**Kick-off: top-load vacuum case packer**

Mid-size food packers still load bags into cases by hand at the end of the line, and can't staff the job. They want one machine that opens a flat case, lifts packs off a belt by suction and sets them down inside. We expect to build and sell 25 a year.

What it must do:
- Packs from 220 × 150 × 30 mm to 320 × 180 × 80 mm, up to 3 kg each. They are soft bags, laid flat in a single stack.
- 35 picks a minute while loading, and two cases a minute at six thin packs a case.
- The main case is 400 × 260 × 250 mm, supplied flat with its seam glued. Smaller cases, down to 280 × 170 × 120 mm, may need change parts.
- Packs arrive 907 mm above the floor on a line 356 mm wide. Cases leave upright at 450 mm, long bottom flaps hanging, for the customer's sealer.

Limits:
- Floor space 2.9 × 2.9 m, with infeed and operator panel. Height under 2.1 m. Mass under 900 kg, for the customers' pallet trucks.
- 480 V three-phase, 60 Hz, 6 kW; plant air at 5.5 bar.
- Dry food hall, two shifts, crumbs and board dust. Wiped daily with wet cloths, never hosed.
- ISO 12100 and NFPA 79. An operator tops up the flat cases while the machine runs.

Factory cost must stay under $45,000, bought parts included. Customers compare us with two years of one packer's wages.

We have the usual means of a packaging machine builder: welding, turning, milling, sheet work, sawing, assembly and controls. Outside suppliers offer castings, forgings, mouldings, extrusions, gears, plating, painting and machined plastics.

## Design

**What one pick demands**

Thirty-five picks a minute leave 1.71 s each. I allow 0.7 s out and 0.7 s back, so 0.3 s remains for gripping and letting go. Belt and case centres lie 395 mm apart. The cups must clear the case's edge, then sink almost straight down, or a soft bag catches the flaps.

**One servo, with the path built into the links**

A two-axis gantry or a two-servo arm could place packs anywhere. Each needs a second servo, reducer and amplifier, and the brief asks for only one stack. With the $45,000 limit, I use one servo and let a linkage draw the path.

A 245 mm crank carries the boom. The boom reaches 550 mm forward to the wrist and 335 mm back to a 680 mm control link. The crank turns 142° from belt to case. Over the last 300 mm of descent the wrist strays less than 10 mm sideways.

The boom crosses the crank shaft's own axis on its way down. The crank must therefore be overhung, with no shaft or bearing beyond it.

**Keeping the pick tube plumb**

Two levelling rods and a bell crank form two parallelograms, so the tube needs no motor. It hangs 66 mm beside the wrist pin. A 200 N load there gives 13 N·m, or about 100 N in the front rod at its 135 mm arm. M12 rod ends carry that and set the tube upright.

**Torque at the bottom of the case**

Turning 142° (2.48 rad) in 0.7 s takes 4 × 2.48 / 0.7² = 20 rad/s². Near the bottom the wrist moves about 0.8 m per radian, so it accelerates at 16 m/s². Pack and head weigh about 6.6 kg: 6.6 × (9.8 + 16) = 170 N. I design for 200 N.

That needs 200 × 0.8 = 160 N·m at the crank, plus the share of the links and the motor's rotor. A 7 N·m servo through 40:1 gives about 250 N·m after losses, and 3,000 / 40 = 75 rpm, or 450°/s. A brake holds the arm when power drops.

The gearbox rides on the 38.1 mm shaft, and a bushed arm takes its torque, so the two need no fine alignment. At the 500 N·m peak the shaft's full section sees 16T/πd³ = 46 MPa in torsion, and more at its keyways.

**Links and pivots**

Control link, bell crank and wrist are milled from the same 31.75 mm 6061 plate as the crank. Apart from the rod ends, every link pivot has a 20 mm pin, with two 6004 bearings for each link that turns on it. The crank pin carries most: at the bottom of the case, 160 N·m / 0.245 m = 650 N pushes across the crank. The control link pulls 46 mm outside the boom's plane, so one bearing sees about 1 kN, against a static rating near 5 kN.

The boom is two bent 3 mm aluminium channels, welded into a tapered box. Its 110 N·m at the crank pin gives only about 5 MPa. A casting would need a pattern for 25 pieces a year. Welding pulls the box, so the seats are bored afterwards.

**Suction for leaky bags, suction for board**

Wrinkled film leaks, so the head needs flow more than deep vacuum. A 2.2 kW regenerative blower gives 25 kPa. Six 60 mm cups, 2,827 mm² each, hold 424 N when sealed; the pack needs 3 × 26 = 78 N. Board seals well, so two small ejectors on plant air draw the blanks.

The blower stands on the roof, over the boom's tail. Its plate is at 1,532 mm, which clears the front levelling rod by about 35 mm. Any higher would only use up headroom.

**From flat blank to loaded case**

Two cups pull the blank off the stack while a wing folds its leading panel square. A folder plate and two prongs on the pusher turn the short bottom flaps under. The case rides on these along a 127 mm skid, and the long flaps hang at either side. They reach down to 320 mm. Chain, pusher foot and its screws stay below 318 mm, and the higher lug that joins foot and chain runs inside the right-hand flap.

These short moves run between fixed ends, so guided air cylinders and vane actuators do them more cheaply than servos. The pusher's 1,310 mm stroke is drawn by chain. A 0.25 kW gearmotor gives, after losses, 17 N·m / 30.5 mm = 560 N and 410 mm/s. Three more of the same motor drive the two belts and the magazine.

**An L-shaped frame**

A magazine outside a rectangular frame would add its 1,067 mm to a width of 2.51 m, and miss the floor limit. So the drive bay stops short, and the magazine fills the corner behind it, open to the operator.

Painted steel would chip and rust under wet cloths. I use 304 tube, about half of it 38.1 × 63.5 × 3 mm. There is about 45 m of tube; a 5 mm wall would add some 150 kg and take 800 kg past the limit.

**Making 25 a year**

Tube is sawn, and drilled in jigs where it takes rivet nuts, since a 3 mm wall holds too little thread. Sheet and plate are laser-cut and bent. The arm's pins and spacers are turned from 303. No piece needs a mould or die of its own. Flat guards are routed from 6.35 mm polycarbonate; the upper doors are PET, bent hot.

Gearbox, servo, blower, bearings, cylinders and control gear are bought.

**Operator, cables and hoses**

The touch panel hangs on an 860 mm swing arm. Slit acetal blocks are pinched to 30 N·m, so 35 N moves it and a finger on a button doesn't. Its cables run inside the arm.

Most cables from the junction box lie in three trays, and most air tubes in a duct clear of the links. The vacuum hose arches from the front rail to the pick tube. Guard doors and stop buttons open a two-channel relay, which removes motor torque and dumps the air.

**Assembly and service**

The welded frame is levelled first. Drive, shaft and links follow, then the case lane. Magazine and conveyors are built aside and slid in. Blower, controls and guards come last. Belt motors slide in slots for tension, and the covers lift off.

**Check against the brief**

- Packs: the cups span 184 × 122 mm, so the smallest pack covers all six. Met on geometry for thin packs, missed for thick ones; grip on soft bags to be tested. Smaller packs would uncover cups. On an 80 mm pack the cups meet it higher on their path, about 26 mm short of the belt's centre, so guide rails on the infeed's two posts must shift thick packs that far toward the case. How the posts hold the rails, and let them slide to suit each pack's width and thickness, has to be worked out; the model has the posts but no rails.
- Payload 3 kg: the 160 N·m for pack and head must fit under the amplifier's torque limit of 400 N·m together with the share of links and rotor, which is still to be worked out. Motor heating over a shift is to be tested.
- 35 picks a minute: not shown yet. The crank peaks at 2 × 142° / 0.7 s = 406°/s of 450°/s, but the torque share above must be worked out first. To be tested.
- Two cases a minute: six picks take 10 s and the case change about 10 s, of 30 s allowed. To be tested.
- Cases: the main size is met on geometry, with guides 266 mm apart for its 260 mm. Forming is to be tested. Smaller ones need other flap doors and another stop plate.
- Heights of 907 and 450 mm: met, with the belt at 874 + 30 + 3 = 907 mm, 356 mm wide like the line, and the skid's top at 450 mm.
- Floor space: 2.51 × 2.63 m over the panel's whole swing, without the supply conduit, of 2.9 × 2.9 m. Met.
- Height: 1,907 mm at the blower, of 2,100 mm. Met.
- Mass: about 800 kg estimated, to be weighed.
- Supply: motor ratings total 5.4 kW at the shafts. Even at 90% efficiency that draws 6 kW and leaves nothing for controls. The real loads through a cycle must be worked out; if they pass 6 kW, the blower must shrink. Actual draw to be tested. The air tools are sized for 5.5 bar.
- Wiping: partly met. Frame and panels are stainless. The need is missed at the lane beam, skid spine, magazine beams and left-hand drive post, whose open ends gather crumbs that must be cleared. The magazine beams need plugs that pull out for cleaning, since dust also gets in round their shafts, and the others need welded caps. How caps and plugs fit has to be worked out, and the model doesn't have them. A plain steel track and chains would have to be kept dry and oiled, and wet cloths defeat that. So the track is a stainless grade and the chains are nickel-plated, at a higher price; the chains still need their oil. The cabinet has a filter fan, so hosing is ruled out.
- ISO 12100 and NFPA 79: missed above the frame, at the case exit and at the blanks' gate, the rest to be tested. The frame ends at 1,325 mm, but boom and pick tube swing openly up to 1.8 m, within half a metre of its front: fixed guards must enclose them. The case exit, 400 mm wide at the case's height, lets an arm reach the head under 400 mm inside: a tunnel or muted light curtain must close it. Both have to be worked out round hose and cases, and the model has neither. The main case's blanks end at 840 mm and the gate at 900 mm, which lets a hand in over them. Up to 45 mm also stay open beside them and 81 mm under the magazine's deck, and smaller blanks leave room for a whole arm. Before release, adjustable plates must close the gate round the blanks. How they move has to be worked out: the smallest case's blanks end 235 mm below the gate's top, the guard above it is only 119 mm high, and a sensor's lead runs through the gate. A safety-rated sensor must also open the two-channel relay when the stack runs low, since a plain photo eye can fail unseen. How few blanks still keep a hand out is to be tried with the drives off, and that sets the sensor's place. The model has neither these plates nor this sensor.
- Cost: not costed; it must be priced before release. One servo, air cylinders, one type of gearmotor and no moulds serve it.

Two trade-offs remain. The fixed path can't lay packs side by side across the machine. And if a jam draws the gearbox's full 500 N·m, the crank's keyway sees about 200 MPa should the pinch bolt slip, against a yield of about 275 MPa for the aluminium. The servo can briefly give 21 N·m, three times its rating, which makes about 750 N·m and 300 MPa here. So I set the amplifier's torque limit to 400 N·m, which gives about 160 MPa; the model still lists the crank's drive with a peak of 500 N·m. It can't hold back the momentum of the spinning rotor, so what a sudden jam does to keyway and gearbox must still be worked out.

design.py (build123d, millimetres) builds the pieces and their assembly, and ends with product, the parts list, where each made piece names the folder of its shop programs. Its other words: bodies: what moves as one, the first standing still; joins: how the copies of a body hold; joints: a tree, each at 0 in the pose drawn; stops: copies that meet at the end of a range; loops: pins that close a linkage; couples: gears, screws, belts and cables; cables: drawn only; order: each copy with the way it comes from, and how far; show: about six seconds of the product at work; yearly: how many are made in a year; spec: the ratings, loads, sizes and flows of such a product; drives: what moves each axis; tools: tool points with their payload; unit: two parts of one bought reducer or screw. Part 1 of 7:

FILE: design.py
"""Stainless top-load vacuum case packer. One servo swings a crank; crank, boom and control link carry a plumb pick tube from the product belt down into the case."""

import math
from typing import NamedTuple

from build123d import *


# ---------------------------------------------------------------- places and patterns

WAYS = {"+X": (1, 0, 0), "-X": (-1, 0, 0), "+Y": (0, 1, 0), "-Y": (0, -1, 0), "+Z": (0, 0, 1), "-Z": (0, 0, -1)}
PITCH = {4: 0.7, 5: 0.8, 6: 1, 8: 1.25, 10: 1.5, 12: 1.75, 18: 1, 20: 2.5, 22: 1, 42: 2.2}
CLEARANCE = {4: 4.5, 5: 5.5, 6: 6.6, 8: 9, 10: 11, 12: 13.5}
RIVET_NUT = {4: (6.1, 10, 4), 5: (7.1, 12, 5), 6: (9.1, 14, 6), 8: (11.1, 17, 7)}  # hole, length, start of the thread
CUT = Mode.SUBTRACT
SIDES = (-1, 1)


def at(origin, z="+Z", x=None):
    """A place whose z axis points the given way."""
    return Location(Plane(origin, WAYS[x or ("+Y" if z[1] == "X" else "+X")], WAYS[z]))


def polar(length, angle):
    """A step in the upright plane across the machine."""
    return Vector(length * math.cos(math.radians(angle)), 0, length * math.sin(math.radians(angle)))


def pivot(point, y, angle=0):
    """The place of a link: its z axis points to the near end, its x axis along the link."""
    return at((point.X, y, point.Z), "-Y") * Rot(0, 0, angle)


class Span(NamedTuple):
    """The room that a tube, plate or box takes in the machine."""

    x0: float
    x1: float
    y0: float
    y1: float
    z0: float
    z1: float

    @property
    def size(self):
        return self.x1 - self.x0, self.y1 - self.y0, self.z1 - self.z0

    @property
    def middle(self):
        return Vector(self.x0 + self.x1, self.y0 + self.y1, self.z0 + self.z1) / 2

    @property
    def place(self):
        return Pos(self.middle)

    @property
    def lengthwise(self):
        return at(self.middle, *(("+X", "+Z"), ("+Y", "+X"), ("+Z", "+X"))[self.size.index(max(self.size))])

    def shrunk(self, x=0, y=0, z=0):
        return Span(self.x0 + x, self.x1 - x, self.y0 + y, self.y1 - y, self.z0 + z, self.z1 - z)


def span(x, y, z):
    """Each of x, y and z is a start and a size; a negative size reaches back."""
    return Span(*(v for start, size in (x, y, z) for v in sorted((start, start + size))))


def to(start, end):
    return start, end - start


def about(middle, size):
    return middle - size / 2, size


class Screws(NamedTuple):
    """Screws of one kind. Each spot lies under a head, with its z axis pointing out of the hole. With a grip, they go into rivet nuts that begin so far under the head."""

    name: str
    standard: str
    d: int
    length: int
    spots: list
    grip: float | None = None


def spots(way, points, frames=(Location(),)):
    return [frame * at(point, way) for frame in frames for point in points]


def corners(x, y, z=0):
    return [(i * x, j * y, z) for i in SIDES for j in SIDES]


CAP, BUTTON, HEX, GRUB = "ISO4762", "ISO7380", "ISO4017", "ISO4026"

# ---------------------------------------------------------------- sizes: stock

GAUGE_16, GAUGE_14, GAUGE_11 = 1.52, 1.9, 3.04
PLATE_5, PLATE_6, PLATE_10, PLATE_13, PLATE_16 = 4.76, 6.35, 9.53, 12.7, 15.88
TUBE, DEEP, SKIRT, TUBE_WALL, TUBE_CORNER = 38.1, 63.5, 127, 3, 5
GUARD, BEND_11, SQUEEZED = 6.35, 4, 1.3  # flat gaskets of GAUGE_16 are drawn down to SQUEEZED

# ---------------------------------------------------------------- sizes: frame

WIDTH, LENGTH, HEIGHT, KNEE, MITRE = 2032, 1650, 1325, 148, 22.5
UNDERSIDE = 108
SKIRT_TOP, RAIL_BOTTOM, FAR_Y, RIGHT_X = UNDERSIDE + SKIRT, HEIGHT - TUBE, LENGTH - DEEP, WIDTH - TUBE
DRIVE_Y, ERECTOR_Y = 330, 1130
MID_Y, POST_X, LANE_X, BOX_X, PENDANT_POST_X = 635, 966, 1020, 1574, 1432
SILL_TOP, BELT_SILL_TOP, SIDE_RAIL_Z, SIDE_RAIL_HIGH, LANE_RAIL_Z, ROOF_RAIL_Y = 945, 835, 860, 88.9, 1020, 266
MITRE_CUT = TUBE / 2 * math.tan(math.radians(MITRE))
BELT_X, BELT_HALF = 1700, 227

CORNER_POST = span((0, TUBE), (0, DEEP), to(UNDERSIDE, HEIGHT - KNEE - MITRE_CUT))
CORNER_SPOTS = [(TUBE / 2, DEEP / 2), (TUBE / 2, MID_Y + DEEP / 2), (WIDTH - TUBE / 2, DEEP / 2), (WIDTH - TUBE / 2, LENGTH - DEEP / 2)]
CORNER_FRAMES = [Pos(x, y) * Rot(0, 0, 180 * (x > WIDTH / 2)) for x, y in CORNER_SPOTS]
KNEE_LENGTH = KNEE * math.sqrt(2) - 2 * MITRE_CUT
KNEE_PLACE = Pos(Vector((KNEE - TUBE) / 2, 0, HEIGHT - KNEE / 2) + polar(TUBE / 2, -45)) * Rot(0, 45, 0)
FRONT_RAIL = span(to(KNEE + MITRE_CUT, WIDTH - KNEE - MITRE_CUT), (0, DEEP), (HEIGHT, -TUBE))
RIGHT_RAIL = span((WIDTH - KNEE, -DEEP), to(DEEP, FAR_Y), (HEIGHT, -TUBE))
CROSS_RAIL = span(to(KNEE + MITRE_CUT, RIGHT_RAIL.x0), (MID_Y, DEEP), (HEIGHT, -TUBE))
REAR_RAIL = span(to(LANE_X, WIDTH - KNEE - MITRE_CUT), (FAR_Y, DEEP), (HEIGHT, -TUBE))
LEFT_RAIL = span((KNEE, DEEP), to(DEEP, MID_Y), (HEIGHT, -TUBE))
LANE_RAIL = span((LANE_X, DEEP), to(CROSS_RAIL.y1, FAR_Y), (HEIGHT, -TUBE))
LANE_BRACE = span((LANE_X, TUBE), to(CROSS_RAIL.y1, FAR_Y), (LANE_RAIL_Z, TUBE))
LANE_POST = span((LANE_X, TUBE), (MID_Y, DEEP), to(UNDERSIDE, RAIL_BOTTOM))
LONG_SKIRT = span(to(TUBE, RIGHT_X), (0, DEEP), (UNDERSIDE, SKIRT))
RIGHT_SKIRT = span((RIGHT_X, TUBE), to(DEEP, FAR_Y), (UNDERSIDE, SKIRT))
LEFT_SKIRT = span((0, TUBE), to(DEEP, MID_Y), (UNDERSIDE, SKIRT))
LANE_SKIRT = span((LANE_X, TUBE), to(CROSS_RAIL.y1, FAR_Y), (UNDERSIDE, SKIRT))
MID_SKIRT = span(to(TUBE, LANE_X), (MID_Y, DEEP), (UNDERSIDE, SKIRT))
SHORT_SKIRT = span(to(LANE_X + TUBE, RIGHT_X), (MID_Y, DEEP), (UNDERSIDE, SKIRT))
SHORT_SKIRT_YS = (MID_Y, ERECTOR_Y - DEEP / 2, FAR_Y)
FRONT_POST = span((POST_X, TUBE), (0, DEEP), to(SKIRT_TOP, RAIL_BOTTOM))
PENDANT_POST = span((PENDANT_POST_X, TUBE), (FAR_Y, DEEP), to(SKIRT_TOP, RAIL_BOTTOM))
DRIVE_POST = span((0, TUBE), (DRIVE_Y, DEEP), to(SKIRT_TOP, SILL_TOP))
SILL = span(to(TUBE, POST_X), (0, DEEP), (SILL_TOP, -TUBE))
BOX_POST = span((BOX_X, TUBE), (0, DEEP), to(SKIRT_TOP, BELT_SILL_TOP - TUBE))
BELT_SILL = span(to(PENDANT_POST.x1, RIGHT_X), (0, DEEP), (BELT_SILL_TOP, -TUBE))
BELT_BEAM = span((BELT_X - BELT_HALF, TUBE), to(DEEP, FAR_Y), (BELT_SILL_TOP, -TUBE))
SIDE_RAIL = span((RIGHT_X, TUBE), to(DEEP, FAR_Y), (SIDE_RAIL_Z, SIDE_RAIL_HIGH))
ROOF_RAIL = span(to(LEFT_RAIL.x1, 1028), (ROOF_RAIL_Y, TUBE), (HEIGHT, -TUBE))
ROOF_STRUT = span((ROOF_RAIL.x1, -TUBE), to(DEEP, ROOF_RAIL_Y), (HEIGHT, -TUBE))
ROOF_SEAM = 800
ROOF = span(to(LEFT_RAIL.x1, ROOF_SEAM - 1), to(DEEP, ROOF_RAIL_Y), (HEIGHT - 1, -GAUGE_11))
ROOF_END = ROOF._replace(x0=ROOF_SEAM + 1, x1=ROOF_STRUT.x0)
ROOF_SIDE = span((ROOF_RAIL.x1, GAUGE_11), to(DEEP, ROOF_RAIL.y1), to(1150, HEIGHT - TUBE_CORNER))
TUBE_CAPS = [at((LANE_X, LENGTH - DEEP / 2, HEIGHT - TUBE / 2), "-X"), at((BELT_SILL.x0, DEEP / 2, BELT_SILL.middle.Z), "-X")]
FOOT_PAD, FOOT_STEM, FOOT_THREAD, FOOT_HIGH = 80, 20, 22, 170
FOOT_TOP = UNDERSIDE - FOOT_THREAD
TOP_BOLTS = Screws("Top bolt", CAP, 6, 16, spots("+Z", [(x, y, HEIGHT) for x, y in ((175, 32), (1045, 32), (1850, 32), (1850, 690))]), 0)

# ---------------------------------------------------------------- sizes: arm

CRANK, CRANK_ANGLE, CRANK_RANGE = 245, 74, (-26, 123)
BOOM, BOOM_ANGLE, ARM_Y = 550, 15, 490
TAIL, LINK, LINK_ANGLE = 335, 680, 100
LEVEL_ARM = 135
REAR_ARM, REAR_ARM_ANGLE = 110, 200
SHAFT_AXIS = Vector(935, 0, 1122)
CRANK_PIN = SHAFT_AXIS + polar(CRANK, CRANK_ANGLE)
WRIST_PIN = CRANK_PIN + polar(BOOM, BOOM_ANGLE)
TAIL_PIN = CRANK_PIN - polar(TAIL, BOOM_ANGLE)
LINK_PIN = TAIL_PIN - polar(LINK, LINK_ANGLE)
LEVEL_STEP, REAR_STEP = polar(LEVEL_ARM, 90), polar(REAR_ARM, REAR_ARM_ANGLE)

PIN, BEARING_D, BEARING_WIDE, COLLAR, SHOULDER_BORE = 20, 42, 12, 26, 37  # ball bearing 6004
WASHER, END_PLAY, SEAT_D = 3, 0.5, BEARING_D - 0.02  # seat N7
LINK_THICK, LINK_FAR = 31.75, 459.5
SEAT_DEEP = LINK_THICK / 2 + BEARING_WIDE
SEAT_FLOOR = LINK_THICK - SEAT_DEEP
BOOM_INSIDE, BOOM_TAIL_END, BOOM_TIP_END, BOOM_TAIL_HALF, BOOM_TIP_HALF = 44.45, -385, 490, 72, 32
BOOM_HALF = BOOM_INSIDE / 2 + GAUGE_11
BOSS_D, BOSS_NEAR, BOSS_FAR, BOSS_SEAT, BOSS_STACK, TAIL_BOSS_D = 57, 27.5, -30, 24.5, 49.5, 38
CLIP_GROOVE, CLIP_WIDE = 44.5, 1.85  # DIN 472, 42 mm
CHEEK_START, CHEEK_R, PLUG_LONG, CHEEK_HOLES = 435, 32, 50, (450, 476)
BALL_WIDE, ROD_WASHER, ROD_D, ROD_START, ROD_THREAD = 16, 2.5, 19.05, 35, 27
LINK_SLOT, LINK_SLOT_LONG, LINK_SLOT_XS = 32, 140, [LINK / 2 + k * 192 for k in (-1, 0, 1)]
FRONT_ROD_Y = ARM_Y + LINK_THICK / 2 + ROD_WASHER + BALL_WIDE / 2
BELL_NEAR = FRONT_ROD_Y + BALL_WIDE / 2 + ROD_WASHER
BELL_FAR = BELL_NEAR + LINK_THICK
REAR_ROD_Y = BELL_FAR + ROD_WASHER + BALL_WIDE / 2
WRIST_HALF, WRIST_BOTTOM, CLAMP_ZS, CLAMP_THICK, CLAMP_WIDE, CLAMP_END, SLIT = 30, -45, (45, -33), 15.88, 63.5, 112, 8
PICK_OFFSET, PICK_D, PICK_WALL, PICK_UP, PICK_DOWN, PINCH_X = 66, 44.45, 2.3, 250, 355, 100
HEAD_WIDE, HEAD_LONG, HEAD_THICK, HEAD_RIM, HEAD_FLOOR, HEAD_CORNER, CUP_HIGH, CUP_STEM = 104, 170, 25.4, 14, 12, 8, 40, 12
CUP_D, STEM_LONG = 60, 21
CUP_POINTS = [(i * (CUP_D + 2) / 2, k * (CUP_D + 2)) for i in SIDES for k in (-1, 0, 1)]
SHAFT_D, SHAFT_Y = 38.1, (70, LINK_FAR - END_PLAY)
KEY_WIDE, KEY_SUNK, KEYWAY_TOP, KEYS = 9.525, 5.37, 23.34, ((245, 101.6), (438.5, 38.1))  # ANSI B17.1, 3/8 in square
GEARBOX_GAP, TORQUE_ARM, BUSH_D = 25, 130, 25  # the gearbox rides on the shaft, and an arm with a bush takes its torque
GEAR_RATIO, SERVO_FACE, SERVO_DEPTH, SERVO_BOLTS_R = 40, 135, 70, 145 / 2  # servo flange 130

CRANK_PLACE = pivot(SHAFT_AXIS, LINK_FAR, CRANK_ANGLE)
BOOM_PLACE = pivot(CRANK_PIN, ARM_Y, BOOM_ANGLE)
LINK_PLACE = pivot(LINK_PIN, LINK_FAR, LINK_ANGLE)
BELL_PLACE = pivot(TAIL_PIN, BELL_NEAR) * Rot(0, 180, 0)
WRIST_PLACE = pivot(WRIST_PIN, ARM_Y + LINK_THICK / 2)
PICK_PLACE = Pos(WRIST_PIN.X + PICK_OFFSET, ARM_Y, WRIST_PIN.Z)
CLAMP_PLACES = [Pos(WRIST_PIN.X, ARM_Y, WRIST_PIN.Z + z) for z in CLAMP_ZS]
LID_PLACE = PICK_PLACE * Pos(0, 0, -PICK_DOWN)
HOSE, HOSE_BEND, HOSE_SOCKET = 42, 40, 25
BARB, BARB_BORE, CUFF_BORE, CUFF_LONG = 32, 27, 31.75, 60  # for 1 1/4 in hose
HOSE_ELBOW = PICK_PLACE * Pos(0, 0, PICK_UP) * Rot(0, 0, -120)
HEAD_PLACE = LID_PLACE * Pos(0, 0, -PLATE_6 - SQUEEZED)
FRONT_ROD_PLACE = pivot(TAIL_PIN + LEVEL_STEP, FRONT_ROD_Y, BOOM_ANGLE)
REAR_ROD_PLACE = pivot(LINK_PIN + REAR_STEP, REAR_ROD_Y, LINK_ANGLE)
ROD_ENDS = [rod * end for rod, length in ((FRONT_ROD_PLACE, TAIL + BOOM), (REAR_ROD_PLACE, LINK)) for end in (Pos(), Pos(length, 0) * Rot(0, 0, 180))]

BASE_PLATE = span(to(760, POST_X + TUBE), to(DEEP, DRIVE_Y + DEEP), (SILL_TOP, PLATE_13))
BEARER = span((BASE_PLATE.x0, TUBE), to(DEEP, DRIVE_Y), (SILL_TOP, -TUBE))
FRONT_UPRIGHT = span(about(SHAFT_AXIS.X, 134), (125, PLATE_16), to(BASE_PLATE.z1, 1195))
REAR_UPRIGHT = span(about(SHAFT_AXIS.X, 134), (340, PLATE_16), to(BASE_PLATE.z1, 1270))
LINK_PLATE = span(to(660, 860), (DRIVE_Y + DEEP, PLATE_13), to(200, 935))
SENSING_GAP, SWITCH_LONG = 2, 95
GEARBOX_PLACE = pivot(SHAFT_AXIS, REAR_UPRIGHT.y0 - GEARBOX_GAP)
BUSH_PLACE = GEARBOX_PLACE * Pos(0, -TORQUE_ARM)
SERVO_PLACE = GEARBOX_PLACE * at((-SERVO_FACE, 0, SERVO_DEPTH), "+X")
SHAFT_BEARINGS = [pivot(SHAFT_AXIS, FRONT_UPRIGHT.y0), pivot(SHAFT_AXIS, REAR_UPRIGHT.y1) * Rot(0, 180, 0)]
HOME_SWITCH = at((SHAFT_AXIS.X, LINK_FAR - LINK_THICK - SENSING_GAP, SHAFT_AXIS.Z + 125), "+Y")
LINK_SEAT_NEAR, LINK_SEAT_FAR = LINK_FAR - SEAT_FLOOR - 2 * BEARING_WIDE, LINK_FAR - SEAT_FLOOR
BELL_SEAT_NEAR, BELL_SEAT_FAR = BELL_NEAR + SEAT_FLOOR, BELL_NEAR + SEAT_FLOOR + 2 * BEARING_WIDE
CHEEK_OUT, CRANK_GAP = BOOM_HALF + PLATE_10, ARM_Y - BOSS_SEAT - LINK_FAR
SEATS = [LINK_PLACE, LINK_PLACE * Pos(LINK, 0), BELL_PLACE, WRIST_PLACE]
CLIP_Z = SEAT_FLOOR + 2 * BEARING_WIDE
PIVOT_BEARINGS = [
    *[BOOM_PLACE * Pos(0, 0, BOSS_SEAT - z) for z in (BEARING_WIDE, BOSS_STACK)],
    *[place * Pos(0, 0, SEAT_FLOOR + k * BEARING_WIDE) for place in SEATS for k in (0, 1)],
]
PIN_ENDS = [
    at((point.X, y, point.Z), way)
    for point, near, far in (
        (CRANK_PIN, LINK_FAR - LINK_THICK, ARM_Y - BOSS_SEAT + BOSS_STACK),
        (LINK_PIN, LINK_PLATE.y0, LINK_SEAT_FAR),
        (TAIL_PIN, LINK_SEAT_NEAR, BELL_SEAT_FAR),
        (WRIST_PIN, ARM_Y - CHEEK_OUT, ARM_Y + CHEEK_OUT),
    )
    for y, way in ((near, "-Y"), (far, "+Y"))
]
ROD_SEATS = [
    at((point.X, y, point.Z), way)
    for point, y, way in ((TAIL_PIN + LEVEL_STEP, BELL_NEAR, "-Y"), (WRIST_PIN + LEVEL_STEP, ARM_Y + LINK_THICK / 2, "+Y"), (LINK_PIN + REAR_STEP, BELL_FAR, "+Y"), (TAIL_PIN + REAR_STEP, BELL_FAR, "+Y"))
]
PIN_SCREWS = Screws("Pin screw", BUTTON, 10, 20, [end * Pos(0, 0, WASHER) for end in PIN_ENDS])
ROD_SCREWS = Screws("Rod screw", CAP, 12, 40, [seat * Pos(0, 0, ROD_WASHER + BALL_WIDE) for seat in ROD_SEATS])
ANCHOR_SCREW = Screws("Anchor screw", CAP, 12, 35, [pivot(LINK_PIN + REAR_STEP, LINK_PLATE.y0)])
CRANK_HUB, CRANK_BACK, CRANK_TIP = 53, 58, 44
CRANK_WINDOW_X, CRANK_WINDOW_LONG, CRANK_WINDOW_WIDE, CRANK_WINDOW_R = 125, 90, 36, 10
CRANK_BOLT = Screws("Crank bolt", CAP, 12, 130, spots("+Y", [(-38, CRANK_HUB + ROD_WASHER, LINK_THICK / 2)], [CRANK_PLACE]))
CHEEK_SCREWS = Screws("Cheek screw", BUTTON, 8, 30, [BOOM_PLACE * at((x, 0, side * CHEEK_OUT), way) for side, way in ((1, "+Z"), (-1, "-Z")) for x in CHEEK_HOLES])
CLAMP_SCREWS = Screws("Clamp screw", CAP, 6, 70, spots("-X", [(-WRIST_HALF, side * 10, 0) for side in SIDES], CLAMP_PLACES))
PINCH_LEVER = Screws("Pinch lever", "", 8, 55, spots("+Y", [(PINCH_X, CLAMP_WIDE / 2, 0)], CLAMP_PLACES[:1]))
PINCH_SCREW = Screws("Pinch screw", CAP, 8, 55, spots("+Y", [(PINCH_X, CLAMP_WIDE / 2, 0)], CLAMP_PLACES[1:]))
HEAD_SCREWS = Screws("Head screw", CAP, 5, 16, spots("+Z", [(i * (HEAD_WIDE - HEAD_RIM) / 2, y, 0) for i in SIDES for y in (-72, 0, 72)], [LID_PLACE]))
SHAFT_BOLTS = Screws("Shaft bearing bolt", HEX, 12, 30, spots("+Z", corners(51, 51, 15), SHAFT_BEARINGS))
SHAFT_GRUBS = Screws("Shaft insert screw", GRUB, 8, 8, spots("-X", [(-SHAFT_D / 2 - 8, 0, 43)], SHAFT_BEARINGS))
SERVO_GRUB = Screws("Servo hub screw", GRUB, 6, 6, spots("+X", [(18, 0, 13)], [SERVO_PLACE]))
GEARBOX_SCREWS = Screws("Gearbox screw", CAP, 10, 25, spots("-Z", corners(40, 80, -PLATE_10), [GEARBOX_PLACE]))
TORQUE_SCREW = Screws("Torque arm screw", CAP, 12, 55, spots("-Z", [(0, 0, -GEARBOX_GAP - PLATE_16)], [BUSH_PLACE]))
SERVO_SCREWS = Screws("Servo screw", CAP, 8, 25, spots("-Z", corners(*[SERVO_BOLTS_R / math.sqrt(2)] * 2, -12), [SERVO_PLACE]))

# ---------------------------------------------------------------- sizes: conveyors and their drives

BELT_WIDE, BELT_THICK, ROLLER_D, ROLLER_LONG, ROLLER_Y, ROLLER_Z, AXLE = 356, 3, 60.325, 358, 590, 874, 19.05
CROWN, CROWN_LONG, ROLLER_SEAT, ROLLER_SEAT_DEEP = 0.5, 90, 55, 8  # the crown keeps the belt on track
SIDE_LONG, SIDE_TOP, WEB_X, BED_HALF, BED_DEEP, TAKE_UP, AXLE_HOLE = 1248, 39, 181, 502, 36, 20, 25
FLANGE_HOLES, FLANGE_TAIL, FLANGE_THICK, INSERT_LONG, INSERT_GRUB_Z = ((-42, 0), (-69, -16), (-69, 16)), 79, 13, 33.3, 29.5  # bracket flange bearing UCFB204-12
CONVEYORS = [Pos(BELT_X, y, ROLLER_Z) for y in (646, 1898)]
BELT_SIDES = [conveyor * Rot(0, 0, turn) for conveyor in CONVEYORS for turn in (0, 180)]
ROLLER_ENDS = [(conveyor, side) for conveyor, sides in zip(CONVEYORS, ((1, -1), (-1, 1))) for side in sides]
ROLLERS = [conveyor * at((0, side * ROLLER_Y, 0), "+X") for conveyor, side in ROLLER_ENDS]
ROLLER_BEARINGS = [conveyor * at((i * (WEB_X + GAUGE_11), side * ROLLER_Y, 0), way, "+Y" if side > 0 else "-Y") for conveyor, side in ROLLER_ENDS for i, way in ((1, "+X"), (-1, "-X"))]
AXLE_END = WEB_X + GAUGE_11 + INSERT_LONG + 2
JACKED, JACK_Z = ROLLER_BEARINGS[2:4] + ROLLER_BEARINGS[6:], 8
JACK_LUG = span((-FLANGE_TAIL - TAKE_UP, -PLATE_10), about(0, 30), (0, 2 * JACK_Z + 2))
JACK_SCREWS = Screws("Jack screw", HEX, 8, 45, spots("-X", [(-FLANGE_TAIL - 45, 0, JACK_Z)], JACKED))
TRANSFER_PLACE, TRANSFER_WIDE, TRANSFER_HOLE = Pos((CONVEYORS[0].position + CONVEYORS[1].position) / 2), 30, (205, 18)
TRANSFER_SCREWS = Screws("Transfer screw", BUTTON, 5, 6, spots("+Z", corners(*TRANSFER_HOLE, SIDE_TOP + GAUGE_11), [TRANSFER_PLACE]))
BED_SCREWS = Screws("Bed screw", BUTTON, 6, 16, spots("+X", [(WEB_X + GAUGE_11, y, 8) for y in (-400, 0, 400)], BELT_SIDES), GAUGE_11)
HOLD_SPOT = (BELT_HALF - TUBE / 2, CONVEYORS[1].position.Y - FAR_Y - DEEP / 2, BELT_SILL_TOP - ROLLER_Z + GAUGE_11)
RISER_SPOT = (218, 610, HOLD_SPOT[2])
HOLD_SPOTS, RISER_SPOTS = (spots("+Z", [(x, side * y, z) for side in SIDES], BELT_SIDES) for x, y, z in (HOLD_SPOT, RISER_SPOT))
HOLD_BOLTS = Screws("Hold-down bolt", HEX, 6, 16, HOLD_SPOTS[:4], GAUGE_11)
SILL_BOLTS = Screws("Sill bolt", HEX, 6, 16, HOLD_SPOTS[4::3], GAUGE_11)
RISER_BOLTS = Screws("Riser bolt", HEX, 6, 16, RISER_SPOTS[5:7])
ROLLER_BOLTS = Screws("Roller bearing bolt", BUTTON, 8, 25, spots("-Z", [(x, y, -GAUGE_11) for x, y in FLANGE_HOLES], ROLLER_BEARINGS))

INFEED_Y, LEG_X, LEG_D, LEG_TOP, BRACE_Z, BRACE_D, BRACE_WALL, RISER = CONVEYORS[1].position.Y + RISER_SPOT[1], 255, 44.45, 740, 400, 38.1, 2, 88.9
LEG_FRAMES = [Pos(BELT_X, INFEED_Y) * Rot(0, 0, turn) for turn in (0, 180)]
LEG_BAR = span(about(BELT_X, 570), about(INFEED_Y, 100), (LEG_TOP, PLATE_6))
RISER_X, RISER_HIGH = 236, BELT_SILL_TOP - GAUGE_16 - LEG_BAR.z1
RISER_PLACES = [frame * Pos(RISER_X, 0, LEG_BAR.z1) for frame in LEG_FRAMES]
RISER_SCREWS = Screws("Riser screw", CAP, 8, 30, spots("-Z", [(-26, side * 28, -PLATE_6) for side in SIDES], RISER_PLACES))
GUIDE_KNOBS = Screws("Rail post", "", 12, 25, spots("+Z", [(22, 0, RISER_HIGH)], RISER_PLACES))
TAIL_GUARD_PLACE = Pos(BELT_X, INFEED_Y, BELT_SILL_TOP - GAUGE_16)
EYE_YS, EYE_Z, EYE_NOSE, EYE_DROP = (600, 760, 1250), 955, 18, 28  # at the foot of its slot the far eye sees a pack 25 high
EYE_STRIP = span((BELT_BEAM.x0, -PLATE_6), about(EYE_YS[2], 40), to(BELT_BEAM.z0 + TUBE_CORNER, EYE_Z + 20))
EYE_TAB = span((BELT_BEAM.x0 + 30, PLATE_6), about(0, 34), (ROLLER_Z + SIDE_TOP, 35))  # the two near eyes lie low on the belt's side, under the pack's path
EYES = [*[at((EYE_TAB.x0, y, EYE_TAB.middle.Z), "+X", "+Z") for y in EYE_YS[:2]], at((EYE_STRIP.x0, EYE_YS[2], EYE_Z), "+X")]

# The machine is drawn set for a case 400 x 260 x 250, and changes over for 254 to 400 x 152 to 290 x 102 to 279; flap doors and stop plate are change parts.
# A blank stands with its bottom crease just above the skid, and the crease between its leading and its long panel at CREASE_Y.
CASE_LONG, CASE_WIDE, CASE_X, SKID_TOP, CREASE_Y, CREASE_Z = 400, 260, 1305, 450, 995, 460
DATUM_Y = CREASE_Y + CASE_LONG
MAGAZINE_LONG, MAGAZINE_END, MAGAZINE_Y, MAGAZINE_LIFT = 1067, 1130, (790, 1425), (-15, 54)  # its feet set its height for the flaps
CHAIN_PITCH, TEETH, CHAIN_HIGH, CHAIN_WIDE, TOOTH_WIDE = 12.7, 15, 11, 15, 7  # ISO 08B
PITCH_R = CHAIN_PITCH / 2 / math.sin(math.pi / TEETH)
MAGAZINE_Z = round(CREASE_Z - CASE_WIDE / 2 - PITCH_R - CHAIN_HIGH / 2)
MAGAZINE_CENTRES, MAGAZINE_LEG_XS, MAGAZINE_CHAIN_YS = 74.5 * CHAIN_PITCH, (270, 930), (870, 1050, 1230)
MAGAZINE_XS = (MAGAZINE_END - 60 - MAGAZINE_CENTRES, MAGAZINE_END - 60)
MAGAZINE_BEAM = span((MAGAZINE_END, -MAGAZINE_LONG), (MAGAZINE_Y[0], TUBE), (SKIRT_TOP - MAGAZINE_LIFT[0], 76.2))
MAGAZINE_STEP = MAGAZINE_Y[1] - MAGAZINE_Y[0] - TUBE
MAGAZINE_MID_Y, MAGAZINE_SHAFT = sum(MAGAZINE_Y) / 2, MAGAZINE_Y[1] - MAGAZINE_Y[0] + INSERT_LONG + 2
MAGAZINE_LEG = span(about(0, DEEP), (MAGAZINE_Y[0], TUBE), to(UNDERSIDE, MAGAZINE_BEAM.z0))
MAGAZINE_TIE = span((LANE_X, -PLATE_6), (MAGAZINE_Y[0], TUBE), to(135, MAGAZINE_BEAM.z0))
TIE_SCREWS = Screws("Magazine tie screw", CAP, 8, 25, spots("-X", [(MAGAZINE_TIE.x0, MAGAZINE_TIE.middle.Y + y, 205) for y in (0, MAGAZINE_STEP)]), PLATE_6)
MAGAZINE_DECK = span(to(MAGAZINE_XS[0] + 45, MAGAZINE_END), to(MAGAZINE_BEAM.y1, MAGAZINE_Y[1] - TUBE), (MAGAZINE_Z + PITCH_R - CHAIN_HIGH / 2, -GAUGE_11))
BLANK_X, LIP, GUIDE_Z, SIDE_ROD_XS, SIDE_ROD_LONG = MAGAZINE_XS[1], 18, 520, (350, 830), 210
MAGAZINE_SIDE = span(to(185, BLANK_X + 3), (DATUM_Y + 2, GAUGE_11), about(GUIDE_Z, 260))
MAGAZINE_AXES = [at((x, MAGAZINE_Y[0], MAGAZINE_Z), "-Y", way) for x, way in zip(MAGAZINE_XS, ("+X", "-Z"))]
MAGAZINE_BEARINGS = [at((x, y, MAGAZINE_Z), way, out) for x, out in zip(MAGAZINE_XS, ("-X", "+X")) for y, way in zip(MAGAZINE_Y, ("-Y", "+Y"))]
MAGAZINE_BOLTS = Screws("Magazine bearing bolt", CAP, 8, 30, spots("+Z", [(x, y, FLANGE_THICK) for x, y in FLANGE_HOLES], MAGAZINE_BEARINGS), FLANGE_THICK)
INSERT_GRUBS = Screws("Insert screw", GRUB, 6, 6, spots("+X", [(AXLE / 2 + 6, 0, INSERT_GRUB_Z)], ROLLER_BEARINGS + MAGAZINE_BEARINGS))
FOLLOWER_PLACE, FOLLOWER_WIDE = Pos(400, MAGAZINE_CHAIN_YS[1], MAGAZINE_Z + PITCH_R + CHAIN_HIGH / 2), 390
STANDOFF_D, STANDOFF_HIGH = 19.05, 16
CHAIN_GUARD_PLACE = Pos(MAGAZINE_XS[0], MAGAZINE_MID_Y, MAGAZINE_BEAM.z1 + STANDOFF_HIGH)
CHAIN_GUARD_SCREWS = Screws("Chain guard screw", BUTTON, 6, 12, spots("+Z", [(0, side * MAGAZINE_STEP / 2, GAUGE_16) for side in SIDES], [CHAIN_GUARD_PLACE]))

MOTOR_DROP, PULLEY_D, PULLEY_LONG, HUB_D, MOTOR_PILOT, DRIVE_TILTS = 160, 56, 28, 35, 60, (-12, 12, 0)
HUB_KEY, HUB_KEY_LONG, HUB_KEY_SUNK, HUB_KEYWAY_TOP = 4.763, 22.2, 2.68, 11.74  # ANSI B17.1, 3/16 in square
HUB_KEY_TOP, PULLEY_Z = AXLE / 2 - HUB_KEY_SUNK + HUB_KEY, INSERT_LONG + 1
DRIVE_END, PULLEY_KEY_Z, SPROCKET_KEY_Z = PULLEY_Z + PULLEY_LONG, PULLEY_Z + PULLEY_LONG / 2, 10
DRIVE_KITS = [end * Rot(0, 0, tilt) for end, tilt in zip((ROLLERS[0] * Pos(0, 0, BELT_HALF), ROLLERS[2] * Pos(0, 0, BELT_HALF), MAGAZINE_AXES[0]), DRIVE_TILTS)]
PULLEYS = [kit * Pos(0, y, PULLEY_Z) * Rot(0, 0, -tilt) for kit, tilt in zip(DRIVE_KITS, DRIVE_TILTS) for y in (0, -MOTOR_DROP)]
MAGAZINE_KEY_ZS = [MAGAZINE_Y[0] - y - SPROCKET_KEY_Z for y in MAGAZINE_CHAIN_YS]
HUB_KEYS = [*[pulley * Pos(0, 0, PULLEY_LONG / 2) for pulley in PULLEYS[::2]], *[axis * Pos(0, 0, z) for axis in MAGAZINE_AXES for z in MAGAZINE_KEY_ZS]]
BELT_TENSION, COVER_FACE, DRIVE_COVER_X = 8, 66, 16
TWIN_KIT = TRANSFER_PLACE * at((BELT_HALF, 0, 0), "+X")
TWIN_COVER, DRIVE_COVER = (span(about(0, wide), about(0, 58), about(0, 240)) for wide in (250, 148))
TWIN_COVER_PLACE, DRIVE_COVER_PLACE = (kit * Pos(x, -MOTOR_DROP / 2, COVER_FACE - DRIVE_COVER.y1) * Rot(-90, 0, 0) for kit, x in ((TWIN_KIT, 0), (DRIVE_KITS[2], DRIVE_COVER_X)))
COVER_FLOOR = span(about(DRIVE_COVER_X, DRIVE_COVER.size[0]), (DRIVE_COVER.z0 - MOTOR_DROP / 2 - 2, -GAUGE_11), to(PLATE_6, COVER_FACE))
COVER_SCREWS = Screws("Cover screw", BUTTON, 6, 12, [*spots("+Z", [(0, -MOTOR_DROP / 2, COVER_FACE)], DRIVE_KITS[:2]), *spots("+Z", [(0, side * 20 - MOTOR_DROP / 2, COVER_FACE) for side in SIDES], DRIVE_KITS[2:])])
COVER_POSTS = [spot * Pos(0, 0, PLATE_6 - COVER_FACE) for spot in COVER_SCREWS.spots]

# ---------------------------------------------------------------- sizes: case lane

SKID_WIDE, SKID_POST_YS = 127, (140, 370, 670)
LANE_END = span(to(LANE_POST.x1, PENDANT_POST_X), (LENGTH, -PLATE_6), to(SKIRT_TOP, 331))
LANE_BEAM = span((1260, SKIRT), to(-10, LANE_END.y0), (SKIRT_TOP, TUBE))
SKID = span(about(CASE_X, SKID_WIDE), to(40, 900), (SKID_TOP, -PLATE_6))
SPINE = span((1268, TUBE), to(SKID_POST_YS[1] - 20, SKID_POST_YS[2] + 20), (SKID.z0, -TUBE))
SKID_POST = span((SPINE.x0, TUBE), about(0, TUBE), to(LANE_BEAM.z1, SPINE.z0))
FRONT_SKID_POST = span((SPINE.x0, TUBE), about(SKID_POST_YS[0], TUBE), to(LANE_BEAM.z1, SKID.z0))
TRACK_X, TRACK_Y, TRACK_HIGH, CARRIAGE_HIGH = 1352, (125, 1625), 17.5, 30  # 20 mm profile rail
PUSHER_STROKE, OVERRUN, BUFFER_D, BUFFER_LONG = 1310, 5, 25, 20  # the stroke takes the full case past the stop and more than half off the skid
CHAIN_X, CHAIN_Z, CHAIN_DRIVE_Y, CHAIN_CENTRES, IDLER_REACH = 1404, 275, 1520, 112.5 * CHAIN_PITCH, 15  # all under the hanging flaps
TRACK_PLACE, TRACK_HOLES = Pos(TRACK_X, sum(TRACK_Y) / 2, LANE_BEAM.z1), range(-720, 721, 60)
PUSHER_FOOT = span((TRACK_X - 24, 65), (LANE_END.y0 - BUFFER_LONG - OVERRUN, -170), (LANE_BEAM.z1 + CARRIAGE_HIGH, PLATE_10))
CARRIAGES = [Pos(TRACK_X, PUSHER_FOOT.middle.Y + side * 45, LANE_BEAM.z1) for side in SIDES]
PADDLE_WIDE, PADDLE_ROOT, PADDLE_LEG, PADDLE_KNEE, PADDLE_FOOT, PADDLE_ARM = 150, 1345, 1384, 356, SKID_TOP + 6, 495
PADDLE = span(to(CASE_X - PADDLE_WIDE / 2, PADDLE_LEG + 40), (PUSHER_FOOT.y0 + 66, PLATE_13), to(PUSHER_FOOT.z1, 550))
TUCKER, TUCKER_XS = span(about(0, PLATE_10), to(DATUM_Y + 6, PADDLE.y1), to(SKID_TOP - 12, PADDLE_FOOT)), (CASE_X - 70, CASE_X + 70)
CHAIN_LUG = span(about(CHAIN_X, 26), (PADDLE.y0, -52), (320, PLATE_10))
CHAIN_CLAMP = Pos(CHAIN_X, CHAIN_LUG.middle.Y - 2, CHAIN_LUG.z0)
BUFFER_TAB = span(about(TRACK_X, 40), (PUSHER_FOOT.y0 - PUSHER_STROKE - OVERRUN - BUFFER_LONG, -PLATE_10), to(LANE_BEAM.z1, 325))
BUFFERS = [at((TRACK_X, y, PUSHER_FOOT.middle.Z), way) for y, way in ((LANE_END.y0, "-Y"), (BUFFER_TAB.y1, "+Y"))]
SWITCH_TAB, PUSHER_SWITCH_YS = span((LANE_BEAM.x0, -PLATE_6), about(0, 32), to(245, 330)), (1590, 175)  # home, and the end of the stroke
PUSHER_SWITCHES = [at((PUSHER_FOOT.x0 - SENSING_GAP, y, PUSHER_FOOT.middle.Z), "+X") for y in PUSHER_SWITCH_YS]
LANE_MOTOR = at((CHAIN_X + 52, CHAIN_DRIVE_Y, CHAIN_Z), "-X", "-Y")
LANE_MOTOR_BRACKET = span((LANE_MOTOR.position.X, -PLATE_6), to(CHAIN_DRIVE_Y - 55, FAR_Y), about(CHAIN_Z, 110))
LANE_IDLER = at((CHAIN_X + IDLER_REACH, CHAIN_DRIVE_Y - CHAIN_CENTRES, CHAIN_Z), "-X")
LANE_IDLER_BRACKET = span((LANE_IDLER.position.X, PLATE_10), to(15, DRIVE_Y + 50), to(SKIRT_TOP, 305))
IDLER_SCREW = Screws("Idler screw", HEX, 12, 25, spots("-Z", [(0, 0, -PLATE_10 - ROD_WASHER)], [LANE_IDLER]))
NIP_GUARD_PLACE = Pos(CHAIN_X, LANE_IDLER.position.Y, CHAIN_Z)
NIP_GUARD = Span(-16, IDLER_REACH + PLATE_10 + GAUGE_16, -48, 38, -35, 39.5)
NIP_GUARD_SCREWS = Screws("Nip guard screw", BUTTON, 4, 6, spots("+X", [(NIP_GUARD.x1, side * 28, 22) for side in SIDES], [NIP_GUARD_PLACE]))
MOTOR_SHAFTS = [*[pulley * Pos(0, 0, -PULLEY_Z) for pulley in PULLEYS[1::2]], LANE_MOTOR]
MOTORS = [*[kit * Pos(0, -MOTOR_DROP) * Rot(0, 0, turn) for kit, turn in zip(DRIVE_KITS, (180, 0, 0))], LANE_MOTOR * Rot(0, 0, 90)]
SPROCKETS = [*[at((x, y, MAGAZINE_Z), "+Y", way) for x, way in zip(MAGAZINE_XS, ("+X", "-Z")) for y in MAGAZINE_CHAIN_YS], at((CHAIN_X, CHAIN_DRIVE_Y, CHAIN_Z), "+X", "-Y")]
MOTOR_SCREWS = Screws("Motor screw", CAP, 6, 16, spots("+Z", corners(32, 32, PLATE_6), MOTORS))
HUB_SCREWS = Screws("Hub screw", GRUB, 6, 6, [*spots("+Y", [(0, HUB_KEY_TOP + 6, 5.5)], PULLEYS), *spots("-Y", [(0, -HUB_KEY_TOP - 6, 17)], SPROCKETS)])
TRACK_SCREWS = Screws("Track screw", CAP, 5, 20, spots("+Z", [(0, y, 9) for y in TRACK_HOLES], [TRACK_PLACE]), 9)
PUSHER_SCREWS = Screws("Pusher screw", CAP, 5, 16, spots("+Z", corners(16, 18, CARRIAGE_HIGH + PLATE_10), CARRIAGES))
ANCHOR_SCREWS = Screws("Chain anchor screw", CAP, 4, 16, spots("+Z", [(0, side * CHAIN_PITCH, PLATE_10) for side in SIDES], [CHAIN_CLAMP]))

GUIDE_HALF, GUIDE_POST_X, GUIDE_ROD, GUIDE_ROD_LONG, GUIDE_POST = CASE_WIDE / 2 + 3, 215, 12.7, 145, 25.4
GUIDE_YS = (DRIVE_Y - GUIDE_POST / 2, MID_Y - GUIDE_POST / 2)
GUIDE_FRAMES = [Pos(CASE_X, y, GUIDE_Z) * Rot(0, 0, turn) for turn in (180, 0) for y in GUIDE_YS]
GUIDE_POSTS = [*[frame * Pos(GUIDE_POST_X, 0) for frame in GUIDE_FRAMES], *[Pos(x, MAGAZINE_Y[1] + GUIDE_POST / 2, GUIDE_Z) * Rot(0, 0, 90) for x in SIDE_ROD_XS]]
GUIDE_BARS = [Pos(CASE_X, 0, GUIDE_Z) * Rot(0, turn, 0) * Pos(-GUIDE_HALF, 0) for turn in (0, 180)]
GUIDE_SCREWS = Screws("Guide knob", "", 8, 22, spots("+Z", [(0, 0, GUIDE_ROD / 2 + 22)], GUIDE_POSTS))
SENSOR_THICK, SENSOR_HOLES, SENSOR_WINDOW = 27, 25, 14
BLANK_SENSORS = [at((x, MAGAZINE_SIDE.y1, GUIDE_Z), "+Y", "+Z") for x in (1045, 900)]  # a blank at the lip, and a low stack
CASE_SENSOR = GUIDE_BARS[0] * at((-PLATE_5, 365, 0), "-X")
SENSOR_SCREWS = Screws("Sensor screw", CAP, 4, 30, spots("+Z", [(side * SENSOR_HOLES, 0, SENSOR_THICK) for side in SIDES], [*BLANK_SENSORS, CASE_SENSOR]))

HANGER_XS, HANGER_WIDE, FLAP_Z, FLAP_HALF, FLAP_DEEP, FLAP_SWING = (1280, 1355), 44, 870, CASE_WIDE / 2 - 4, CASE_WIDE / 2 - 6, 80
FLAP_Y, FLAP_SLOT = (ARM_Y - CASE_LONG / 2 + 15, ARM_Y + CASE_LONG / 2 - 22), (58, 155)
HANGER = span(about(0, HANGER_WIDE), (CROSS_RAIL.y1, PLATE_10), to(1015, HEIGHT - 8))
SLIDER = span(about(0, HANGER_WIDE), (HANGER.y1, PLATE_10), to(FLAP_Z + 28, 1305))
HANGER_HOLES, SLIDER_SLOT = (1190, 1090, 1055), (1046, 1292)  # the lowest hole is for low cases
TIE_BAR = span(to(1146, HANGER_XS[1] + 15), (HANGER.y0, -PLATE_10), (1020, 25))
CARRIER_SPACER = span(about(0, TUBE), (SLIDER.y1, GUIDE_POST), (SLIDER.z0 + 7, GUIDE_POST))  # it keeps the drives behind the longest pack
FLAP_CARRIER = span(about(CASE_X, 2 * FLAP_SLOT[1] + 20), (CARRIER_SPACER.y1, PLATE_6), about(FLAP_Z, 50))
FLAP_DRIVES = [at((CASE_X + side * FLAP_HALF, FLAP_CARRIER.y0, FLAP_Z), "-Y") for side in SIDES]
SLIDER_LEVERS = Screws("Slider lever", "", 8, 20, spots("+Y", [(HANGER_XS[1], SLIDER.y1, z) for z in HANGER_HOLES[:2]]))
SLIDER_SCREWS = Screws("Slider screw", CAP, 8, 20, spots("+Y", [(HANGER_XS[0], SLIDER.y1, z) for z in HANGER_HOLES[:2]]))

ERECTOR_STROKE, FOLDER_STROKE, CASE_STOP_STROKE, WING_SWING = 400, 175, 50, 90
ERECTOR_OUT = CASE_X + CASE_WIDE / 2 - BLANK_X  # the adjuster stops the cups at the case's side, short of the stroke's end
ERECTOR_SHELF = span(to(1560, 1975), about(ERECTOR_Y, 140), (520, -PLATE_10))
ERECTOR_POST = span(about(0, TUBE), about(ERECTOR_Y, TUBE), to(SKIRT_TOP, ERECTOR_SHELF.z0))
ERECTOR_POST_XS = (1620, 1910)
SUCTION_PLATE = span((CASE_X + CASE_WIDE / 2 + CUP_HIGH, PLATE_13), to(CREASE_Y - 30, ERECTOR_Y + 115), to(505, 567))
ERECTOR_PLACE = Pos(SUCTION_PLATE.x1 + 20 + ERECTOR_STROKE - ERECTOR_OUT, ERECTOR_Y, ERECTOR_SHELF.z1)
ERECTOR_CUPS = spots("+X", [(SUCTION_PLATE.x0, ERECTOR_Y + side * 82, 530) for side in SIDES])
EJECTORS, EJECTOR_LONG = [cup * Pos(0, 0, PLATE_13) for cup in ERECTOR_CUPS], 48
WING_DRIVE, WING_LONG, WING_Z = at((SUCTION_PLATE.x0 - 14, CREASE_Y - 2, 640), "-Z", "-Y"), 170, (80, 135)
FOLDER_SHELF = span(about(CASE_X, 136), to(722, 922), (372, -PLATE_10))
FOLDER_POST = span((SPINE.x0, TUBE), about(FOLDER_SHELF.middle.Y, TUBE), to(LANE_BEAM.z1, FOLDER_SHELF.z0))
FOLDER_PLACE = Pos(CASE_X, FOLDER_SHELF.y1 + 10, FOLDER_SHELF.z1) * Rot(0, 0, -90)
FOLDER_WIDE, FOLDER_TAIL, FOLDER_RAMP, FOLDER_SLOPE = 90, 223, 27, 30
CASE_STOP_PLATE = span(to(1268, SKID.x1 + 1.5 + PLATE_5), (ARM_Y - CASE_LONG / 2, -50), to(380, SKID_TOP - 15))
CASE_STOP_PAD = span(about(CASE_STOP_PLATE.x0 + 22, 50), about(CASE_STOP_PLATE.middle.Y, 146), (LANE_BEAM.z1, PLATE_13))
CASE_STOP_PLACE = Pos(CASE_STOP_PAD.middle.X, CASE_STOP_PAD.middle.Y, CASE_STOP_PAD.z1)
CASE_STOP_HIGH = CASE_STOP_PLATE.z0 - CASE_STOP_PAD.z1
ERECTOR_SCREWS = Screws("Erector screw", CAP, 8, 20, spots("+Z", [(x, side * 58, 10) for x in (40, ERECTOR_STROKE) for side in SIDES], [ERECTOR_PLACE]))
FOLDER_SCREWS = Screws("Folder screw", CAP, 8, 20, spots("+Z", [(x, side * 58, 10) for x in (40, FOLDER_STROKE) for side in SIDES], [FOLDER_PLACE]))
SUCTION_SCREWS = Screws("Suction plate screw", CAP, 6, 25, spots("-X", [(SUCTION_PLATE.x0, ERECTOR_Y + side * 18, ERECTOR_SHELF.z1 + 25) for side in SIDES]))
FOLDER_PLATE_SCREWS = Screws("Folder plate screw", BUTTON, 6, 16, spots("-X", [(-20 - GAUGE_11, side * 18, 25) for side in SIDES], [FOLDER_PLACE]))
WING_SCREWS = Screws("Wing bracket screw", CAP, 6, 16, spots("+X", [(SUCTION_PLATE.x1 + PLATE_5, WING_DRIVE.position.Y + side * 13, 530) for side in SIDES]))
FLAP_GRUBS = Screws("Flap hub screw", GRUB, 6, 8, spots("+Y", [(0, AXLE / 2 + 8, 64)], [*FLAP_DRIVES, WING_DRIVE]))
FLAP_SCREWS = Screws("Flap drive screw", CAP, 6, 16, [*spots("-Z", [(side * 14, 0, -PLATE_6) for side in SIDES], FLAP_DRIVES), *spots("-Z", [(side * 14, 0, -PLATE_5) for side in SIDES], [WING_DRIVE])])
CASE_STOP_SCREWS = Screws("Case stop screw", CAP, 6, 20, spots("+Z", [(0, side * 62, 10) for side in SIDES], [CASE_STOP_PLACE]))
CASE_STOP_PLATE_SCREWS = Screws("Case stop plate screw", BUTTON, 6, 16, spots("+Z", [(0, side * 14, CASE_STOP_HIGH + PLATE_5) for side in SIDES], [CASE_STOP_PLACE]))

TRAY, TRAY_XS = span(about(0, 110), to(DRIVE_Y, 1440), (SKIRT_TOP, 25)), (1195, 1710, 1830)
TUBE_DUCT = span(about(480, 90), (DRIVE_Y, -24), to(200, SILL_TOP - 10))

# ---------------------------------------------------------------- sizes: vacuum and air

STAND_XS, STAND_YS, STAND_TOP = (540, 785), (ROOF_RAIL_Y, 648), 1532
STAND_LEG = span((0, TUBE), (0, TUBE), to(HEIGHT, STAND_TOP))
STAND_PLATE = span(to(530, 845), to(258, 696), (STAND_TOP, PLATE_13))
BLOWER_PLACE = Pos(748, 470, STAND_PLATE.z1)
BLOWER_AXIS, BLOWER_D, SILENCER_Y, SILENCER_Z, SILENCER_END = 205, 290, 68, 66, -230
RISER_PIPE = BLOWER_PLACE * Pos(SILENCER_END, -SILENCER_Y, SILENCER_Z)
RISER_OUT, RISER_UP, RISER_TURN, RISER_BARB = 100, 128, 35, 88
BOX_BRACKET = span(to(480, 660), (645, PLATE_5), to(STAND_PLATE.z1, 1810))
STAND_BOXES = [Pos(x, BOX_BRACKET.y1, 1775) for x in (515, 622)]
AIR_BRACKET = span(to(325, STAND_XS[0] + TUBE - TUBE_CORNER), (ROOF_RAIL.y1, PLATE_6), to(1470, 1645))
AIR_UNITS = [Pos(365, AIR_BRACKET.y0, 1622), Pos(462, AIR_BRACKET.y0, 1585)]
MANIFOLD_PLACE, VALVES, VALVE_PITCH = Pos(715, 213, ROOF.z1), 7, 12.5
PIPE_Y, PIPE_Z = 135, 1245
FILTER_PLACE = Pos(600, PIPE_Y, ROOF.z0)
FILTER_INLET, FILTER_OUTLET_X, FILTER_OUTLET = 170, -105, 120
STUB_PLATE = span(to(1325, 1512), to(40, 165), (HEIGHT, PLATE_6))

VALVE_PLACE = Pos(1455, 112, HEIGHT)
BLOWER_BOLTS = Screws("Blower bolt", HEX, 10, 20, spots("+Z", [(x, side * 140, 8) for x in (-130, 60) for side in SIDES], [BLOWER_PLACE]))
BOX_SCREWS = Screws("Stand box screw", CAP, 5, 12, spots("-Y", [(side * 22, -PLATE_5, 18) for side in SIDES], STAND_BOXES))
AIR_SCREWS = Screws("Air unit screw", CAP, 5, 12, spots("+Y", [(side * 18, PLATE_6, 0) for side in SIDES], AIR_UNITS))
MANIFOLD_SCREWS = Screws("Manifold screw", CAP, 5, 40, spots("+Z", [(side * 52, 0, 30) for side in SIDES], [MANIFOLD_PLACE]), 30)
FILTER_SCREWS = Screws("Filter screw", BUTTON, 6, 12, spots("+Z", [(side * 70, 0, GAUGE_11) for side in SIDES], [FILTER_PLACE]))
VALVE_SCREWS = Screws("Valve screw", CAP, 6, 16, spots("+Z", [(side * 38, 0, PLATE_6) for side in SIDES], [VALVE_PLACE]))
ROOF_CONDUIT = (520, 235)

# ---------------------------------------------------------------- sizes: panels, guards and doors

TAB, TAB_Y, GUARD_GAP, GUARD_WASHER = 30, 25, 3, 1.6
WINDOW_TABS = [(x, z) for x in (215, 885) for z in (RAIL_BOTTOM - TAB / 2, SILL_TOP + TAB / 2)]
CASE_TABS = [(1090, RAIL_BOTTOM - TAB / 2), (1400, RAIL_BOTTOM - TAB / 2), (FRONT_POST.x1 + TAB / 2, 1050), (FRONT_POST.x1 + TAB / 2, 480)]
BELT_TABS = [(1640, RAIL_BOTTOM - TAB / 2), (1810, RAIL_BOTTOM - TAB / 2), (RIGHT_X - TAB / 2, 1050)]
FILLER_TABS = [(BOX_X - TAB / 2, 310), (BOX_X - TAB / 2, 730)]
LOW_REAR_TABS = [(x, z) for x in (PENDANT_POST.x1 + TAB / 2, RIGHT_X - TAB / 2) for z in (330, 700)]
HIGH_REAR_TABS = [*BELT_TABS, (PENDANT_POST.x1 + TAB / 2, 1050)]
HIGH_SIDE_TABS = [(y, z) for z in (RAIL_BOTTOM - TAB / 2, LANE_BRACE.z1 + TAB / 2) for y in (800, 1480)]
LOW_SIDE_TABS = [*[(y, LANE_RAIL_Z - TAB / 2) for y in (800, 1250)], *[(FAR_Y - TAB / 2, z) for z in (350, 800)]]
SIDE_TAB_X, BLANK_GATE_Z, PACK_GATE_Z = LANE_X + 15, 900, 1020
TABS = [
    *spots("-Y", [(x, TAB_Y, z) for x, z in WINDOW_TABS + CASE_TABS + BELT_TABS + FILLER_TABS]),
    *spots("+Y", [(x, LENGTH - TAB_Y, z) for x, z in LOW_REAR_TABS + HIGH_REAR_TABS]),
    *spots("-X", [(SIDE_TAB_X, y, z) for y, z in HIGH_SIDE_TABS + LOW_SIDE_TABS]),
]
GUARD_PLACE, REAR_GUARD_PLACE, SIDE_GUARD_PLACE = at((0, TAB_Y, 0), "-Y"), at((0, LENGTH - TAB_Y + GUARD, 0), "-Y"), at((SIDE_TAB_X - GUARD, 0, 0), "+X")
GUARD_TOP, GUARD_BOTTOM, GUARD_SPLIT = RAIL_BOTTOM - 1, 995, 1468
KNEE_INSIDE = KNEE - TUBE + TUBE * math.sqrt(2) - TUBE + GUARD_GAP
GUARD_SCREWS = Screws("Guard screw", BUTTON, 6, 16, [tab * Pos(0, 0, GUARD + GUARD_WASHER) for tab in TABS])
REAR_PANEL = span(to(8, LANE_X - 1), (CROSS_RAIL.y1, GAUGE_16), to(190, HEIGHT - 7))
REAR_SCREWS = Screws("Rear panel screw", BUTTON, 6, 16, spots("+Y", [(x, REAR_PANEL.y1, z) for x in (220, 600, 980) for z in (210, HEIGHT - TUBE / 2)]), GAUGE_16)
